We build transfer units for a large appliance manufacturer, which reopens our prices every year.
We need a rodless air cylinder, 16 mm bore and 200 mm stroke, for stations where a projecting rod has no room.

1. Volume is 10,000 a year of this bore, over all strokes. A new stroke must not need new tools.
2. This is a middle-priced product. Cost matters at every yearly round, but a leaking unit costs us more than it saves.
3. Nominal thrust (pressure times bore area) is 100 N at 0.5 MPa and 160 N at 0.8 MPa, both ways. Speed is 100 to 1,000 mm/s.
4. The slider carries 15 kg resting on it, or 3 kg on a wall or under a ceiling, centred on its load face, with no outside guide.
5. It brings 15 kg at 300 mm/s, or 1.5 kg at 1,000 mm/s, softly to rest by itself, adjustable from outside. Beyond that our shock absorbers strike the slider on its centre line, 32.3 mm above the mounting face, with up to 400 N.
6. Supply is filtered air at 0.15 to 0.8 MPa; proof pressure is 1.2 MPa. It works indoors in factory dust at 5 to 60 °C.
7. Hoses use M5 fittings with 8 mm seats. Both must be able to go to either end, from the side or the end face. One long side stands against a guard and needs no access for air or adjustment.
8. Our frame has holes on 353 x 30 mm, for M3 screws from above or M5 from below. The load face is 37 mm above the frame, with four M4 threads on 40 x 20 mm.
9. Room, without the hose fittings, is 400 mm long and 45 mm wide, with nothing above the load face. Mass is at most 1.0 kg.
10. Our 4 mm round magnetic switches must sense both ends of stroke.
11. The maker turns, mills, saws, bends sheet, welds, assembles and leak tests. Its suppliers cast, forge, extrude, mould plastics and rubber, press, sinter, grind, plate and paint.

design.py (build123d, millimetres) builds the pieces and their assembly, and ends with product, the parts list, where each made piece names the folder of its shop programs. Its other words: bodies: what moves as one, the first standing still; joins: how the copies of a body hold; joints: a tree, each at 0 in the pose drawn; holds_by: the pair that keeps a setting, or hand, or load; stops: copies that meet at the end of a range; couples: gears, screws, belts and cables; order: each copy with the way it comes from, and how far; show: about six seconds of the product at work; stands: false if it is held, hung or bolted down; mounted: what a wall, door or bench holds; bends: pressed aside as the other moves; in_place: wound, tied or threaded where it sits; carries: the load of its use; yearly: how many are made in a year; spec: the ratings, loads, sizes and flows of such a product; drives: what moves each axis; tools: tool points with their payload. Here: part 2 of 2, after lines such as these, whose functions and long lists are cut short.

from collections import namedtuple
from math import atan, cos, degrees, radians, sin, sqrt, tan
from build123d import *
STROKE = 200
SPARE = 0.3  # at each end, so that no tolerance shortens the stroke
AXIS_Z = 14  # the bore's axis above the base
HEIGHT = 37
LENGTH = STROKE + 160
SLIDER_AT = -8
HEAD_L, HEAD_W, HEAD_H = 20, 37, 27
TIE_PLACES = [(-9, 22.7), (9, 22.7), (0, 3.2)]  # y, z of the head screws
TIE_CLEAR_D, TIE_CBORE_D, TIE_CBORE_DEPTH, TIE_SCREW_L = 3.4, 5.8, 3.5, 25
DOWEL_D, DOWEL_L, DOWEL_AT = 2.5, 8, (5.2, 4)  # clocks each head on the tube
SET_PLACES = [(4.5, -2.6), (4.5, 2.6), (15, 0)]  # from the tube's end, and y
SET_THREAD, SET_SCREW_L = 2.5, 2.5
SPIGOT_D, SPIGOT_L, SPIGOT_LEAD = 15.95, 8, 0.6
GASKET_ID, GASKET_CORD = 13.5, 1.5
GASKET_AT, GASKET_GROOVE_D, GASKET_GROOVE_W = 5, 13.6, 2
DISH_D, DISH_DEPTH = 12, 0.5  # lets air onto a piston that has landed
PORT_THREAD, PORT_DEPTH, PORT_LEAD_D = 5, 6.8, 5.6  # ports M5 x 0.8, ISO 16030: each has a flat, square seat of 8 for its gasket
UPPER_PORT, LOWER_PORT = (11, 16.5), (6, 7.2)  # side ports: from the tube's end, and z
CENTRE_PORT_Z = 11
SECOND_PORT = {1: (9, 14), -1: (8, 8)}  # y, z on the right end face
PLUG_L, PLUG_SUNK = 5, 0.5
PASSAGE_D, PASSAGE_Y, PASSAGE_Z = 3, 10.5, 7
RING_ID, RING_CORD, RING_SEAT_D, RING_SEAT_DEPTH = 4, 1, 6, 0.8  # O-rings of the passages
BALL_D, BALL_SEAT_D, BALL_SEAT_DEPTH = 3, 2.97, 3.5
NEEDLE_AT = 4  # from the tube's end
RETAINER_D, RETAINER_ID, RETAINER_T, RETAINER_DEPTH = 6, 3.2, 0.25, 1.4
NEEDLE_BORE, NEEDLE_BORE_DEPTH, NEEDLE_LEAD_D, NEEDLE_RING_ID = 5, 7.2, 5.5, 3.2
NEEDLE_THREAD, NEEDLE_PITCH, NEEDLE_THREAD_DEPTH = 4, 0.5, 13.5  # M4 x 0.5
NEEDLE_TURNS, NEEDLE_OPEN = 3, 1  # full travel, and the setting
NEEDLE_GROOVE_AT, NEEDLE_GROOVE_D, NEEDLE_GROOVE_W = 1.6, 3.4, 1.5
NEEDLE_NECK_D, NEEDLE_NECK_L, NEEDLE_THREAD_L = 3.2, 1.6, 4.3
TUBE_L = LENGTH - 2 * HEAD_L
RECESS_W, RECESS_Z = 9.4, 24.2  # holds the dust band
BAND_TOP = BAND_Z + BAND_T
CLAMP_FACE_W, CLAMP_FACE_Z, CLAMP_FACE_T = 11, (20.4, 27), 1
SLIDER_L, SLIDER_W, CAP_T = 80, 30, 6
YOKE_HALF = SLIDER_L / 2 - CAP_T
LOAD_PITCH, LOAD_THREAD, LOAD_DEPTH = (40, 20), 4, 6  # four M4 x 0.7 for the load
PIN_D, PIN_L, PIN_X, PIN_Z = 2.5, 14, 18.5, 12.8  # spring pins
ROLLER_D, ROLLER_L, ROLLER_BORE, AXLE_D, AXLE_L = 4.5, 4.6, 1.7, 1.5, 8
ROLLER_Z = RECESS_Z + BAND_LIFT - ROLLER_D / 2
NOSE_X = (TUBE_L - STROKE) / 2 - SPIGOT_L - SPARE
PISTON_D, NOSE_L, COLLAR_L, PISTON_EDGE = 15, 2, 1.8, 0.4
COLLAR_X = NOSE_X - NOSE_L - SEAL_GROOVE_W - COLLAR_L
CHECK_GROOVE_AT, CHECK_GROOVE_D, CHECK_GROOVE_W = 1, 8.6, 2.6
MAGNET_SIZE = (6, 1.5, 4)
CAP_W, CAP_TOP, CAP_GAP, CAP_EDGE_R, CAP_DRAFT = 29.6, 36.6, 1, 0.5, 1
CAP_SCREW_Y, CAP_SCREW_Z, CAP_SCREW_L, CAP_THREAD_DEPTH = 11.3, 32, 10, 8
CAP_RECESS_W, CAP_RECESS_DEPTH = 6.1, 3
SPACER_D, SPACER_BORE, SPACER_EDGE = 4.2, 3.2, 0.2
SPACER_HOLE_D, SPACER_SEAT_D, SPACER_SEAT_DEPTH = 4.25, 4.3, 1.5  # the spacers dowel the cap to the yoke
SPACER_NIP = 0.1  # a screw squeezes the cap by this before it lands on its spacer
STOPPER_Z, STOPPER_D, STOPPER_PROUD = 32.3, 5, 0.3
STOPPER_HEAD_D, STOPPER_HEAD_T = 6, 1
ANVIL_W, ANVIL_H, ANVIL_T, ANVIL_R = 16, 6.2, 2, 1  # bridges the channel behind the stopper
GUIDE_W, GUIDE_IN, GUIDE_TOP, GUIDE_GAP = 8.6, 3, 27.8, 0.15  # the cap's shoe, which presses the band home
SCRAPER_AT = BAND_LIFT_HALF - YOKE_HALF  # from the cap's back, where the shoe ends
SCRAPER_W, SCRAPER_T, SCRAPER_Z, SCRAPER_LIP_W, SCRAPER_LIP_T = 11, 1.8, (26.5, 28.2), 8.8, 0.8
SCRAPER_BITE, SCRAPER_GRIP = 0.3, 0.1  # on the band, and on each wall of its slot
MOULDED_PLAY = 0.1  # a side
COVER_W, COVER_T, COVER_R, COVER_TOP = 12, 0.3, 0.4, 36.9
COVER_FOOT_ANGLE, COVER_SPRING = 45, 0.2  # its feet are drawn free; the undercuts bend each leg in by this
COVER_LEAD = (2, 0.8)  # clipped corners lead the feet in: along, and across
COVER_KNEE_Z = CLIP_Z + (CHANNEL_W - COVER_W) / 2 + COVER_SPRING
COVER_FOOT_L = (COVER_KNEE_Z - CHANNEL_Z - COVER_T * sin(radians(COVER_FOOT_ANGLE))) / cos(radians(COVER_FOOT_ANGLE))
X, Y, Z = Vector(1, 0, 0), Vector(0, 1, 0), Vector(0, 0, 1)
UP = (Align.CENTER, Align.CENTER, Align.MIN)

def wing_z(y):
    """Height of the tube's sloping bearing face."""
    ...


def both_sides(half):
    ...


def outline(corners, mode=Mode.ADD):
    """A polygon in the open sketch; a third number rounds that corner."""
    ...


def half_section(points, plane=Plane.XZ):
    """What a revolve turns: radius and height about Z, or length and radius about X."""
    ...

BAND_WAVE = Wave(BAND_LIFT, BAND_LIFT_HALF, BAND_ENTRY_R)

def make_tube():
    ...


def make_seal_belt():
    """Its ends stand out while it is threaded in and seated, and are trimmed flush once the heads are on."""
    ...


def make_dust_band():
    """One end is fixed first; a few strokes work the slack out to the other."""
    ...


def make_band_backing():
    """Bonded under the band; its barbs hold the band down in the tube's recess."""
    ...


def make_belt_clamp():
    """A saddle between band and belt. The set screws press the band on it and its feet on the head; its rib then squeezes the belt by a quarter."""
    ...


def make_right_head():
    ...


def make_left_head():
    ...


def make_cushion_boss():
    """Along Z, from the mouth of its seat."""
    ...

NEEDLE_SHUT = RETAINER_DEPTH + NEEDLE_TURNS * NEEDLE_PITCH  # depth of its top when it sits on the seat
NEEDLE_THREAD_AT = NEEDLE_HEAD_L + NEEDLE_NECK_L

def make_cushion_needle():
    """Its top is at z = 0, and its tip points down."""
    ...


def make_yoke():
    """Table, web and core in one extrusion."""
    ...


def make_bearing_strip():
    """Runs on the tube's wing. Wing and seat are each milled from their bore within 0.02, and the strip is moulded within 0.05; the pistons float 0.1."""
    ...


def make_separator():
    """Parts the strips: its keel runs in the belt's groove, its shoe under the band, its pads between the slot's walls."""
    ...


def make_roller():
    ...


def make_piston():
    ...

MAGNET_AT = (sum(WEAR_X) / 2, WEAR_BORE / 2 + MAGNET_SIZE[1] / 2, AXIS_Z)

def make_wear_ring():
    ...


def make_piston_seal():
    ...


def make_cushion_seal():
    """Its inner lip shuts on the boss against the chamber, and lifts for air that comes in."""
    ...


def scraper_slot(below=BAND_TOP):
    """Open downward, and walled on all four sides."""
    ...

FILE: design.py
def make_end_cap():
    side, play = CAP_W / 2, MOULDED_PLAY
    sole = lambda x: (x, BAND_TOP + GUIDE_GAP + BAND_WAVE.at(YOKE_HALF + x))
    screws = [(k * CAP_SCREW_Y, CAP_SCREW_Z) for k in (-1, 1)]
    with BuildPart() as cap:
        with BuildSketch(Plane.YZ):
            outline(both_sides([(RECESS_W / 2, BAND_TOP + CAP_GAP), (side, wing_z(side) + CAP_GAP, CAP_EDGE_R), (side, CAP_TOP, CAP_EDGE_R)]))
        extrude(amount=CAP_T, dir=X, taper=CAP_DRAFT)
        with BuildSketch(Plane.YZ.offset(CAP_T)):  # screw recesses, open to the sides
            for y, z in screws:
                with Locations((y * 1.5, z)):
                    SlotCenterToCenter(abs(y), CAP_RECESS_W)
        extrude(amount=CAP_RECESS_DEPTH, dir=-X, mode=Mode.SUBTRACT)
        with BuildSketch(Plane.YZ):
            with Locations(*screws):
                Circle(SPACER_HOLE_D / 2)
            with Locations((0, STOPPER_Z)):
                Circle(STOPPER_D / 2 + play)
        extrude(amount=CAP_T, dir=X, mode=Mode.SUBTRACT)
        with BuildSketch(Plane.YZ):
            with Locations((0, STOPPER_Z)):
                RectangleRounded(ANVIL_W + 2 * play, ANVIL_H + 2 * play, ANVIL_R)
        extrude(amount=ANVIL_T, dir=X, mode=Mode.SUBTRACT)
        with BuildSketch(Plane.YZ):
            with Locations((0, STOPPER_Z)):
                Circle(STOPPER_HEAD_D / 2 + play)
        extrude(amount=ANVIL_T + STOPPER_HEAD_T, dir=X, mode=Mode.SUBTRACT)
        with BuildSketch(Plane.XZ):  # the shoe bends the band down and snaps it in; it also backs the scraper
            with BuildLine():
                ThreePointArc(sole(-GUIDE_IN), sole(0), sole(SCRAPER_AT))
                Polyline(sole(SCRAPER_AT), (SCRAPER_AT, GUIDE_TOP), (-GUIDE_IN, GUIDE_TOP), sole(-GUIDE_IN))
            make_face()
        extrude(amount=GUIDE_W / 2, both=True)
        fillet(cap.edges().group_by(Axis.X)[0].sort_by(Axis.Z)[0], CAP_EDGE_R)
        add(scraper_slot(), mode=Mode.SUBTRACT)
    return cap.part


def make_scraper():
    """Wipes the band. It is drawn free, thicker than its slot."""
    back, front = SCRAPER_AT - SCRAPER_GRIP, SCRAPER_AT - SCRAPER_GRIP + SCRAPER_T
    with BuildPart() as scraper:
        with BuildSketch(Plane.YZ.offset(back)):
            outline(both_sides([(SCRAPER_W / 2, SCRAPER_Z[0]), (SCRAPER_W / 2, SCRAPER_Z[1])]))
        extrude(amount=SCRAPER_T, dir=X)
        with BuildSketch(Plane.XZ):
            outline([(back, SCRAPER_Z[0]), (front - SCRAPER_LIP_T, BAND_TOP - SCRAPER_BITE), (front, BAND_TOP - SCRAPER_BITE), (front, SCRAPER_Z[0])])
        extrude(amount=SCRAPER_LIP_W / 2, both=True)
    return scraper.part


STOPPER_L = CAP_T - ANVIL_T + STOPPER_PROUD
STOPPER_PROFILE = [(0, 0), (STOPPER_HEAD_D / 2 - 0.2, 0), (STOPPER_HEAD_D / 2, 0.2), (STOPPER_HEAD_D / 2, STOPPER_HEAD_T), (STOPPER_D / 2, STOPPER_HEAD_T),
                   (STOPPER_D / 2, STOPPER_L - STOPPER_PROUD), (STOPPER_D / 2 - STOPPER_PROUD, STOPPER_L), (0, STOPPER_L)]


def make_stopper():
    with BuildPart() as stopper:
        revolve(half_section(STOPPER_PROFILE), Axis.Z)
    return stopper.part


def make_stopper_plate():
    with BuildPart() as plate:
        with BuildSketch():
            RectangleRounded(ANVIL_H, ANVIL_W, ANVIL_R)
        extrude(amount=ANVIL_T)
    return plate.part


CAP_LAND = CAP_T - CAP_RECESS_DEPTH
SPACER_L = SPACER_SEAT_DEPTH + CAP_LAND - SPACER_NIP


def make_spacer():
    with BuildPart() as spacer:
        Cylinder(SPACER_D / 2, SPACER_L, align=UP)
        chamfer(spacer.edges().group_by(Axis.Z)[0], SPACER_EDGE)
        Hole(SPACER_BORE / 2)
    return spacer.part


COVER_L = 2 * (YOKE_HALF - MOULDED_PLAY)


def make_top_cover():
    """A sprung channel. Its feet press out against the yoke's undercuts, which wedge their toes down on the floor."""
    t, a, out = COVER_T, radians(COVER_FOOT_ANGLE), COVER_W / 2
    toe = (out + COVER_FOOT_L * sin(a), COVER_KNEE_Z - COVER_FOOT_L * cos(a))
    with BuildPart() as cover:
        with BuildSketch(Plane.YZ):
            outline(both_sides([(out, COVER_TOP, COVER_R + t), (out, COVER_KNEE_Z, COVER_R), toe, (toe[0] - t * cos(a), toe[1] - t * sin(a)),
                                (out - t, COVER_KNEE_Z - t * tan(a / 2), COVER_R + t), (out - t, COVER_TOP - t, COVER_R)]))
        extrude(amount=COVER_L / 2, both=True)
        for k in (-1, 1):
            up_the_foot = Vector(0, -k * sin(a), cos(a))
            with BuildSketch(Plane((0, k * toe[0], toe[1]), x_dir=X, z_dir=X.cross(up_the_foot))):
                for end in (-COVER_L / 2, COVER_L / 2):
                    outline([(end, 0), (end, COVER_LEAD[1]), (end * (1 - 2 * COVER_LEAD[0] / COVER_L), 0)])
            extrude(amount=t, both=True, mode=Mode.SUBTRACT)
    return cover.part


# ================================================================ bought parts
def threaded_shank(d, length):
    tip = 0.12 * d
    revolve(half_section([(0, 0), (d / 2, 0), (d / 2, tip - length), (d / 2 - tip, -length), (0, -length)]), Axis.Z)


def hex_socket(top, across_flats, depth):
    with BuildSketch(Plane.XY.offset(top), mode=Mode.PRIVATE) as socket:
        RegularPolygon(across_flats / 2, 6, major_radius=False)
    extrude(socket.sketch, -depth, mode=Mode.SUBTRACT)


def make_head_screw():  # ISO 4762 M3
    with BuildPart() as screw:
        threaded_shank(3, TIE_SCREW_L)
        revolve(half_section([(0, 0), (2.75, 0), (2.75, 2.7), (2.5, 3), (0, 3)]), Axis.Z)
        hex_socket(3, 2.5, 1.65)
    return screw.part


def make_cap_screw():  # ISO 7380 M3, with thread lock
    with BuildPart() as screw:
        threaded_shank(3, CAP_SCREW_L)
        with BuildSketch(Plane.XZ):
            with BuildLine():
                Polyline((1.2, 1.65), (0, 1.65), (0, 0), (2.85, 0), (2.85, 0.3))
                RadiusArc((2.85, 0.3), (1.2, 1.65), -3.2)
            make_face()
        revolve(axis=Axis.Z)
        hex_socket(1.65, 2, 1)
    return screw.part


def make_set_screw():  # ISO 4026 M2.5, with thread lock; 0.1 N m
    with BuildPart() as screw:
        threaded_shank(SET_THREAD, SET_SCREW_L)
        hex_socket(0, 1.3, 1.2)
    return screw.part


def make_port_plug():  # ISO 4026 M5, with thread sealant
    with BuildPart() as plug:
        threaded_shank(PORT_THREAD, PLUG_L)
        hex_socket(0, 2.5, 1.6)
    return plug.part


def o_ring(bore, cord):
    with BuildPart() as ring:
        Torus((bore + cord) / 2, cord / 2)
    return ring.part


def make_tube_gasket():
    return o_ring(GASKET_ID, GASKET_CORD)


def make_passage_o_ring():
    return o_ring(RING_ID, RING_CORD)


def make_needle_o_ring():
    return o_ring(NEEDLE_RING_ID, RING_CORD)


def make_closure_ball():
    with BuildPart() as ball:
        Sphere(BALL_D / 2)
    return ball.part


def make_retaining_ring():  # push-in ring for a 6 mm bore; its teeth are drawn flat and as they sit
    with BuildPart() as ring:
        with BuildSketch():
            Circle(RETAINER_D / 2 + 0.02)
            Circle(RETAINER_ID / 2, mode=Mode.SUBTRACT)
            with PolarLocations(RETAINER_D / 2, 6):
                Circle(0.6, mode=Mode.SUBTRACT)
        extrude(amount=RETAINER_T)
    return ring.part


def make_spring_pin():  # ISO 8752; 2.8 across when free, and drawn as it sits
    with BuildPart() as pin:
        Cylinder(PIN_D / 2, PIN_L)
        chamfer(pin.edges().filter_by(GeomType.CIRCLE), 0.2)
        Hole(PIN_D / 2 - 0.5)
        with Locations((0, PIN_D / 2)):
            Box(0.3, PIN_D, PIN_L, mode=Mode.SUBTRACT)
    return pin.part


def parallel_pin(d, length):  # ISO 2338
    with BuildPart() as pin:
        Cylinder(d / 2, length, align=UP)
        chamfer(pin.edges().filter_by(GeomType.CIRCLE), 0.2)
    return pin.part


def make_roller_pin():
    return parallel_pin(AXLE_D, AXLE_L)


def make_head_dowel():
    return parallel_pin(DOWEL_D, DOWEL_L)


def make_magnet():
    with BuildPart() as magnet:
        Box(*MAGNET_SIZE)
    return magnet.part


# ================================================================ places; copy 1 of each pair is on the left
def facing(at, way):
    """Puts a piece's origin there, with its Z that way."""
    return Location(Plane(at, z_dir=way))


ENDS = (-1, 1)
TUBE_END = TUBE_L / 2
SLIDER = Location((SLIDER_AT, 0, 0))
SLIDER_ENDS = [SLIDER * Rot(0, 0, 180), SLIDER]
CAPS = [end * Pos(YOKE_HALF, 0, 0) for end in SLIDER_ENDS]
NEEDLE_Y = HEAD_W / 2 - NEEDLE_SHUT + NEEDLE_OPEN * NEEDLE_PITCH
FEED_PORT = {-1: UPPER_PORT, 1: LOWER_PORT}  # the two ports that stay open
PLUGS = [place for s in ENDS for place in (
    facing((s * (TUBE_END + FEED_PORT[-s][0]), HEAD_W / 2 - PLUG_SUNK, FEED_PORT[-s][1]), Y),
    facing((s * (LENGTH / 2 - PLUG_SUNK), 0, CENTRE_PORT_Z), s * X),
    facing((s * (LENGTH / 2 - PLUG_SUNK), *SECOND_PORT[s]), s * X))]

if __name__ == "__main__":
    boss, needle, clamp = make_cushion_boss(), make_cushion_needle(), make_belt_clamp()
    piston, wear_ring, piston_seal, cushion_seal = make_piston(), make_wear_ring(), make_piston_seal(), make_cushion_seal()
    separator, strip, cap, scraper = make_separator(), make_bearing_strip(), make_end_cap(), make_scraper()
    stopper, stopper_plate, spacer = make_stopper(), make_stopper_plate(), make_spacer()
    head_screw, cap_screw, set_screw, plug = make_head_screw(), make_cap_screw(), make_set_screw(), make_port_plug()
    gasket, passage_ring, needle_ring = make_tube_gasket(), make_passage_o_ring(), make_needle_o_ring()
    ball, retainer, spring_pin, magnet, dowel = make_closure_ball(), make_retaining_ring(), make_spring_pin(), make_magnet(), make_head_dowel()
    assembly = Compound(children=[
        Location() * make_tube(),  # Tube-1
        Location((-TUBE_END, 0, 0)) * make_left_head(),  # Left head-1
        Location((TUBE_END, 0, 0)) * make_right_head(),  # Right head-1
        *[facing((s * (LENGTH / 2 - TIE_CBORE_DEPTH), y, z), s * X) * head_screw for s in ENDS for y, z in TIE_PLACES],  # Head screw
        *[facing((s * (TUBE_END + DOWEL_L / 2), *DOWEL_AT), -s * X) * dowel for s in ENDS],  # Head dowel
        *[facing((s * (TUBE_END - GASKET_AT), 0, AXIS_Z), X) * gasket for s in ENDS],  # Tube gasket
        *[facing((s * (TUBE_END + RING_SEAT_DEPTH / 2), k * PASSAGE_Y, PASSAGE_Z), X) * passage_ring for s in ENDS for k in ENDS],  # Passage O-ring
        *[facing((s * (TUBE_END - SPIGOT_L + DISH_DEPTH), 0, AXIS_Z), -s * X) * boss for s in ENDS],  # Cushion boss
        *[facing((s * (TUBE_END + NEEDLE_AT), NEEDLE_Y, AXIS_Z), Y) * needle for s in ENDS],  # Cushion needle
        *[facing((s * (TUBE_END + NEEDLE_AT), NEEDLE_Y - NEEDLE_GROOVE_AT - NEEDLE_GROOVE_W / 2, AXIS_Z), Y) * needle_ring for s in ENDS],  # Needle O-ring
        *[facing((s * (TUBE_END + NEEDLE_AT), HEAD_W / 2 - RETAINER_DEPTH, AXIS_Z), Y) * retainer for s in ENDS],  # Retaining ring
        *[place * plug for place in PLUGS],  # Port plug
        *[Location((s * (TUBE_END + UPPER_PORT[0]), -PASSAGE_Y, BALL_SEAT_DEPTH - BALL_D / 2)) * ball for s in ENDS],  # Closure ball
        Location() * make_seal_belt(),  # Seal belt-1
        Location() * make_dust_band(),  # Dust band-1
        Location() * make_band_backing(),  # Band backing-1
        *[Location((s * TUBE_END, 0, 0), (0, 0, 90 - 90 * s)) * clamp for s in ENDS],  # Belt clamp
        *[Location((s * (TUBE_END + x), y, BAND_TOP + SET_SCREW_L)) * set_screw for s in ENDS for x, y in SET_PLACES],  # Set screw
        SLIDER * make_yoke(),  # Yoke-1
        *[end * piston for end in SLIDER_ENDS],  # Piston
        *[end * facing((PIN_X, 0, PIN_Z), Y) * spring_pin for end in SLIDER_ENDS],  # Spring pin
        *[end * facing((COLLAR_X + COLLAR_L, 0, AXIS_Z), X) * piston_seal for end in SLIDER_ENDS],  # Piston seal
        *[end * facing((NOSE_X - CHECK_GROOVE_AT - CHECK_GROOVE_W, 0, AXIS_Z), X) * cushion_seal for end in SLIDER_ENDS],  # Cushion seal
        *[end * wear_ring for end in SLIDER_ENDS],  # Wear ring
        *[end * Pos(MAGNET_AT) * magnet for end in SLIDER_ENDS],  # Magnet
        *[end * separator for end in SLIDER_ENDS],  # Separator
        *[end * strip for end in SLIDER_ENDS],  # Bearing strip
        SLIDER * facing((0, 0, ROLLER_Z), Y) * make_roller(),  # Roller-1
        SLIDER * facing((0, -AXLE_L / 2, ROLLER_Z), Y) * make_roller_pin(),  # Roller pin-1
        SLIDER * make_top_cover(),  # Top cover-1
        *[end * cap for end in CAPS],  # End cap
        *[end * scraper for end in CAPS],  # Scraper
        *[end * Location((0, 0, STOPPER_Z), (0, 90, 0)) * stopper_plate for end in CAPS],  # Stopper plate
        *[end * facing((ANVIL_T, 0, STOPPER_Z), X) * stopper for end in CAPS],  # Stopper
        *[end * facing((-SPACER_SEAT_DEPTH, k * CAP_SCREW_Y, CAP_SCREW_Z), X) * spacer for end in CAPS for k in ENDS],  # Spacer
        *[end * facing((CAP_LAND, k * CAP_SCREW_Y, CAP_SCREW_Z), X) * cap_screw for end in CAPS for k in ENDS],  # Cap screw
    ])


# ================================================================ product
def copies(name, *numbers):
    return [f"{name}-{n}" for n in numbers]


def made(folder, material, finish, **more):
    return {"folder": folder, "material": material, "finish": finish, **more}


def needle_thread(male, at, along, start, end):
    return [{"male": male, "d": NEEDLE_THREAD, "pitch": NEEDLE_PITCH, "from": list(Vector(at) + along * start), "to": list(Vector(at) + along * end)}]


def put(names, way=None, travel=0):
    return {"put": names, "from": list(way), "travel": travel} if way else {"put": names}


def head_steps(n, s, name):
    first = 3 * n - 2
    return [
        {"group": f"needle {n}", "steps": [put([f"Cushion needle-{n}"]), put([f"Needle O-ring-{n}"], Y, 6)]},
        {"group": name.lower(), "steps": [
            put([f"{name}-1"]),
            put([f"Closure ball-{n}"], -Z, 6),
            put([f"Cushion boss-{n}"], -s * X, 10),
            put([f"Head dowel-{n}"], -s * X, 10),
            put([f"@needle {n}"], Y, 20),
            put([f"Retaining ring-{n}"], Y, 4),
            put(copies("Port plug", first), Y, 8),
            put(copies("Port plug", first + 1, first + 2), s * X, 8),
            put([f"Tube gasket-{n}"], -s * X, 25),
            put(copies("Passage O-ring", 2 * n - 1, 2 * n), -s * X, 30)]}]


def piston_steps(n, s):
    return {"group": f"piston {n}", "steps": [
        put([f"Piston-{n}"]),
        put([f"Piston seal-{n}"], s * X, 8),
        put([f"Cushion seal-{n}"], s * X, 8),
        put([f"Wear ring-{n}"], -s * X, 40),
        put([f"Magnet-{n}"], s * Y, 6)]}


def cap_steps(n, s):
    return {"group": f"cap {n}", "steps": [
        put([f"End cap-{n}"]),
        put([f"Stopper-{n}"], -s * X, 10),
        put([f"Stopper plate-{n}"], -s * X, 6),
        put([f"Scraper-{n}"], -Z, 6),
        put(copies("Spacer", 2 * n - 1, 2 * n), -s * X, 6)]}


PAIRS = ((1, -1), (2, 1))
HEADS = {1: "Left head", 2: "Right head"}
TRAVEL = [s * (STROKE / 2 + SPARE) - SLIDER_AT for s in ENDS]
NEEDLE_RANGE = [-360 * NEEDLE_OPEN, 360 * (NEEDLE_TURNS - NEEDLE_OPEN)]
MOVING = ["Yoke-1", "Roller pin-1", "Top cover-1", *copies("Spacer", 1, 2, 3, 4), *copies("Cap screw", 1, 2, 3, 4),
          *[f"{name}-{n}" for n in (1, 2) for name in ("Piston", "Spring pin", "Piston seal", "Cushion seal", "Wear ring", "Magnet", "Separator",
                                                      "Bearing strip", "End cap", "Scraper", "Stopper plate", "Stopper")]]
BELT_GUIDES = ["Yoke-1", *[f"{name}-{n}" for n in (1, 2) for name in ("Separator", "Piston", "Wear ring", "Piston seal", "Cushion seal")]]
BAND_GUIDES = ["Yoke-1", "Roller-1", "Roller pin-1", *[f"{name}-{n}" for n in (1, 2) for name in ("Separator", "Scraper", "End cap", "Stopper plate", "Stopper")]]

product = {
    "name": "Rodless air cylinder, 16 mm bore, 200 mm stroke",
    "yearly": 10000,  # of this bore; all strokes share every piece but the tube and the three strips
    "pieces": {
        "Tube": made("tube", "aluminium 6063-T6", "aluminium"),
        "Left head": made("left_head", "zinc", "#8e8d88 paint", threads=needle_thread(False, (-NEEDLE_AT, HEAD_W / 2, AXIS_Z), -Y, NEEDLE_BORE_DEPTH, NEEDLE_THREAD_DEPTH)),
        "Right head": made("right_head", "zinc", "#8e8d88 paint", threads=needle_thread(False, (NEEDLE_AT, HEAD_W / 2, AXIS_Z), -Y, NEEDLE_BORE_DEPTH, NEEDLE_THREAD_DEPTH)),
        "Cushion boss": made("cushion_boss", "aluminium 6061-T6", "aluminium"),
        "Cushion needle": made("cushion_needle", "free-cutting steel 11SMnPb30", "nickel", threads=needle_thread(True, (0, 0, 0), -Z, NEEDLE_THREAD_AT, NEEDLE_THREAD_AT + NEEDLE_THREAD_L)),
        "Seal belt": made("seal_belt", "TPU", "#d8c890 plastic", set=True),
        "Dust band": made("dust_band", "stainless spring steel 301", "stainless steel", flexible=True, set=True),
        "Band backing": made("band_backing", "TPU", "black rubber", set=True),
        "Belt clamp": made("belt_clamp", "PBT-GF30", "#85847f plastic"),
        "Yoke": made("yoke", "aluminium 6063-T6", "aluminium"),
        "Piston": made("piston", "aluminium 6061-T6", "aluminium"),
        "Piston seal": made("piston_seal", "rubber NBR", "black rubber"),
        "Cushion seal": made("cushion_seal", "rubber NBR", "black rubber"),
        "Wear ring": made("wear_ring", "acetal (POM)", "white plastic", set=True),
        "Separator": made("separator", "acetal (POM)", "white plastic"),
        "Bearing strip": made("bearing_strip", "acetal (POM)", "dark grey plastic"),
        "Roller": made("roller", "acetal (POM)", "white plastic"),
        "Top cover": made("top_cover", "stainless steel 304", "stainless steel", flexible=True),
        "End cap": made("end_cap", "acetal (POM)", "#a39b88 plastic"),
        "Scraper": made("scraper", "rubber NBR", "black rubber"),
        "Stopper plate": made("stopper_plate", "structural steel S355", "nickel"),
        "Stopper": made("stopper", "cold-heading steel C10C", "nickel"),
        "Spacer": made("spacer", "stainless steel 304", "stainless steel"),
        "Head screw": {"bought": f"ISO4762 M3x{TIE_SCREW_L}", "finish": "zinc steel"},
        "Cap screw": {"bought": f"ISO7380 M3x{CAP_SCREW_L}", "finish": "zinc steel"},
        "Set screw": {"bought": f"ISO4026 M{SET_THREAD}x{SET_SCREW_L}", "finish": "blackened steel"},
        "Port plug": {"bought": f"ISO4026 M{PORT_THREAD}x{PLUG_L}", "finish": "zinc steel"},
        "Tube gasket": {"bought": f"ORING {GASKET_ID}x{GASKET_CORD}", "material": "rubber NBR"},
        "Passage O-ring": {"bought": f"ORING {RING_ID}x{RING_CORD}", "material": "rubber NBR"},
        "Needle O-ring": {"bought": f"ORING {NEEDLE_RING_ID}x{RING_CORD}", "material": "rubber NBR"},
        "Closure ball": {"bought": f"BALL {BALL_D}"},
        "Roller pin": {"bought": f"ISO2338 {AXLE_D}x{AXLE_L}"},
        "Head dowel": {"bought": f"ISO2338 {DOWEL_D}x{DOWEL_L}"},
        "Spring pin": {"bought": f"slotted spring pin ISO 8752 {PIN_D} x {PIN_L}", "material": "spring steel", "finish": "blackened steel", "grams": 0.3},
        "Retaining ring": {"bought": "toothed push-in retaining ring for a 6 mm bore", "material": "spring steel", "finish": "blackened steel", "grams": 0.04},
        "Magnet": {"bought": "NdFeB block magnet 6 x 4 x 1.5", "material": "neodymium magnet", "finish": "nickel", "grams": 0.27},
    },
    "bodies": {
        "frame": ["Tube-1"],
        "slider": MOVING,
        "roller": ["Roller-1"],
        **{f"needle {n}": [f"Cushion needle-{n}", f"Needle O-ring-{n}"] for n in HEADS},
    },
    "joins": [
        ["Band backing-1", "Dust band-1", "glue"],
        *[[f"{name}-{n}", f"{HEADS[n]}-1", "press"] for n in HEADS for name in ("Cushion boss", "Closure ball", "Retaining ring", "Head dowel")],
        *[[f"Bearing strip-{n}", "Yoke-1", "press"] for n in HEADS],
        *[[f"Spring pin-{n}", part, "press"] for n in HEADS for part in ("Yoke-1", f"Piston-{n}")],
        *[[f"Wear ring-{n}", f"Magnet-{n}", "stake"] for n in HEADS],
    ],
    "joints": [
        {"name": "stroke", "type": "slide", "on": "frame", "moves": "slider", "at": [SLIDER_AT, 0, AXIS_Z], "axis": [1, 0, 0], "range": TRAVEL},
        {"name": "band roller", "type": "hinge", "on": "slider", "moves": "roller", "at": [SLIDER_AT, 0, ROLLER_Z], "axis": [0, 1, 0]},
        *[{"name": f"cushion {n}", "type": "screw", "on": "frame", "moves": f"needle {n}", "at": [s * (TUBE_END + NEEDLE_AT), NEEDLE_Y, AXIS_Z], "axis": [0, 1, 0],
           "pitch": NEEDLE_PITCH, "range": NEEDLE_RANGE, "holds_by": [f"Needle O-ring-{n}", f"{HEADS[n]}-1"]} for n, s in PAIRS],
    ],
    "stops": [
        *[{"joint": "stroke", "at": TRAVEL[n - 1], "between": [f"Piston-{n}", f"{HEADS[n]}-1"]} for n in HEADS],
        *[{"joint": f"cushion {n}", "at": NEEDLE_RANGE[0], "between": [f"Cushion needle-{n}", f"{HEADS[n]}-1"]} for n in HEADS],
        *[{"joint": f"cushion {n}", "at": NEEDLE_RANGE[1], "between": [f"Cushion needle-{n}", f"Retaining ring-{n}"]} for n in HEADS],
    ],
    "bends": [*[["Seal belt-1", part] for part in BELT_GUIDES], *[[strip, part] for strip in ("Dust band-1", "Band backing-1") for part in BAND_GUIDES]],
    "couples": [{"follows": "band roller", "drive": "stroke", "between": ["Roller-1", "Band backing-1"], "friction": True}],
    # 201 mm2 of piston: 100 N at 0.5 MPa, 160 N at 0.8 MPa. Air comes from the machine's valve; there are no cables or boards.
    "drives": [{"joint": "stroke", "by": ["Tube-1", "Piston-1"], "rated": 100, "peak": 160, "speed": 1000}],
    # Top load and top speed don't go together: a cushion takes about 0.8 J, which is 15 kg at 300 mm/s or 1.5 kg at 1000 mm/s.
    # More is stopped at the slider's steel stoppers, by the optional absorbers or by the machine's own.
    "tools": [{"on": "Yoke-1", "at": [SLIDER_AT, 0, HEIGHT], "payload_kg": 15}],
    "carries": [{"on": ["Yoke-1"], "newtons": 150}],
    "stands": False,  # it is bolted down at both heads
    "mounted": ["Left head-1", "Right head-1"],
    "order": [
        *[step for n, s in PAIRS for step in (*head_steps(n, s, HEADS[n]), piston_steps(n, s), cap_steps(n, s))],
        {"group": "roller", "steps": [put(["Roller-1"]), put(["Roller pin-1"], Y, 10)]},
        {"group": "carriage", "steps": [
            put(["Yoke-1"]),
            put(["@roller"], Z, 15),
            put(copies("Bearing strip", 1, 2), -Z, 25),
            *[put([f"Separator-{n}"], s * X, 20) for n, s in PAIRS],
            *[put([f"@piston {n}"], s * X, 35) for n, s in PAIRS],
            *[put([f"Spring pin-{n}"], s * Y, 25) for n, s in PAIRS],
            {"put": ["Seal belt-1"], "in_place": "threaded"}]},
        put(["Tube-1"]),
        put(["@carriage"], X, LENGTH),
        *[put([f"@{HEADS[n].lower()}"], s * X, 50) for n, s in PAIRS],
        *[put(copies("Head screw", 3 * n - 2, 3 * n - 1, 3 * n), s * X, 32) for n, s in PAIRS],
        {"group": "band", "steps": [put(["Band backing-1"]), put(["Dust band-1"], Z, 10)]},
        {"put": ["@band"], "in_place": "threaded"},
        put(["Top cover-1"], X, 70),
        *[put([f"@cap {n}"], s * X, 20) for n, s in PAIRS],
        *[put(copies("Cap screw", 2 * n - 1, 2 * n), s * X, 15) for n, s in PAIRS],
        *[put([f"Belt clamp-{n}"], s * X, 25) for n, s in PAIRS],
        put(copies("Set screw", 1, 2, 3, 4, 5, 6), Z, 6),
    ],
    "show": [
        {"move": {"stroke": TRAVEL[1]}, "seconds": 0.9},
        {"move": {"stroke": TRAVEL[0]}, "seconds": 1.3},
        {"move": {"cushion 1": -180, "cushion 2": -180}, "seconds": 0.6},
        {"move": {"stroke": TRAVEL[1]}, "seconds": 0.9},
        {"move": {"stroke": TRAVEL[0]}, "seconds": 0.9},
        {"move": {"stroke": 0}, "seconds": 0.8},
        {"move": {"cushion 1": 0, "cushion 2": 0}, "seconds": 0.6},
    ],
    "spec": {
        "size": [LENGTH + 2 * CLAMP_FACE_T, HEAD_W, HEIGHT],
        "grams": 850,
        "mates": [*[[f"{name}-1", f"M{PORT_THREAD}"] for name in HEADS.values()], ["Yoke-1", f"M{LOAD_THREAD}"]],
        "work": [{"drive": "stroke", "by": "fluid", "out": "stroke", "travel": STROKE, "newtons": 100, "rated": 160}],
        "loads": [
            *[{"in": copy, "bar": 12} for copy in ("Tube-1", "Left head-1", "Right head-1")],  # proof pressure
            {"on": "Yoke-1", "newtons": 30, "way": [0, 1, 0], "at": [SLIDER_AT, 0, HEIGHT]},  # 3 kg on a wall
            {"on": "Yoke-1", "newtons": 30, "way": [0, 0, 1], "at": [SLIDER_AT, 0, HEIGHT]},  # 3 kg under a ceiling
        ],
        # From each open port into its chamber.
        "flows": [{"of": "air", "bar": 8, "in": [s * (TUBE_END + FEED_PORT[s][0]), HEAD_W / 2 - 1, FEED_PORT[s][1]], "out": [s * STROKE / 2, 0, AXIS_Z], "bore": 2} for s in ENDS],
    },
}
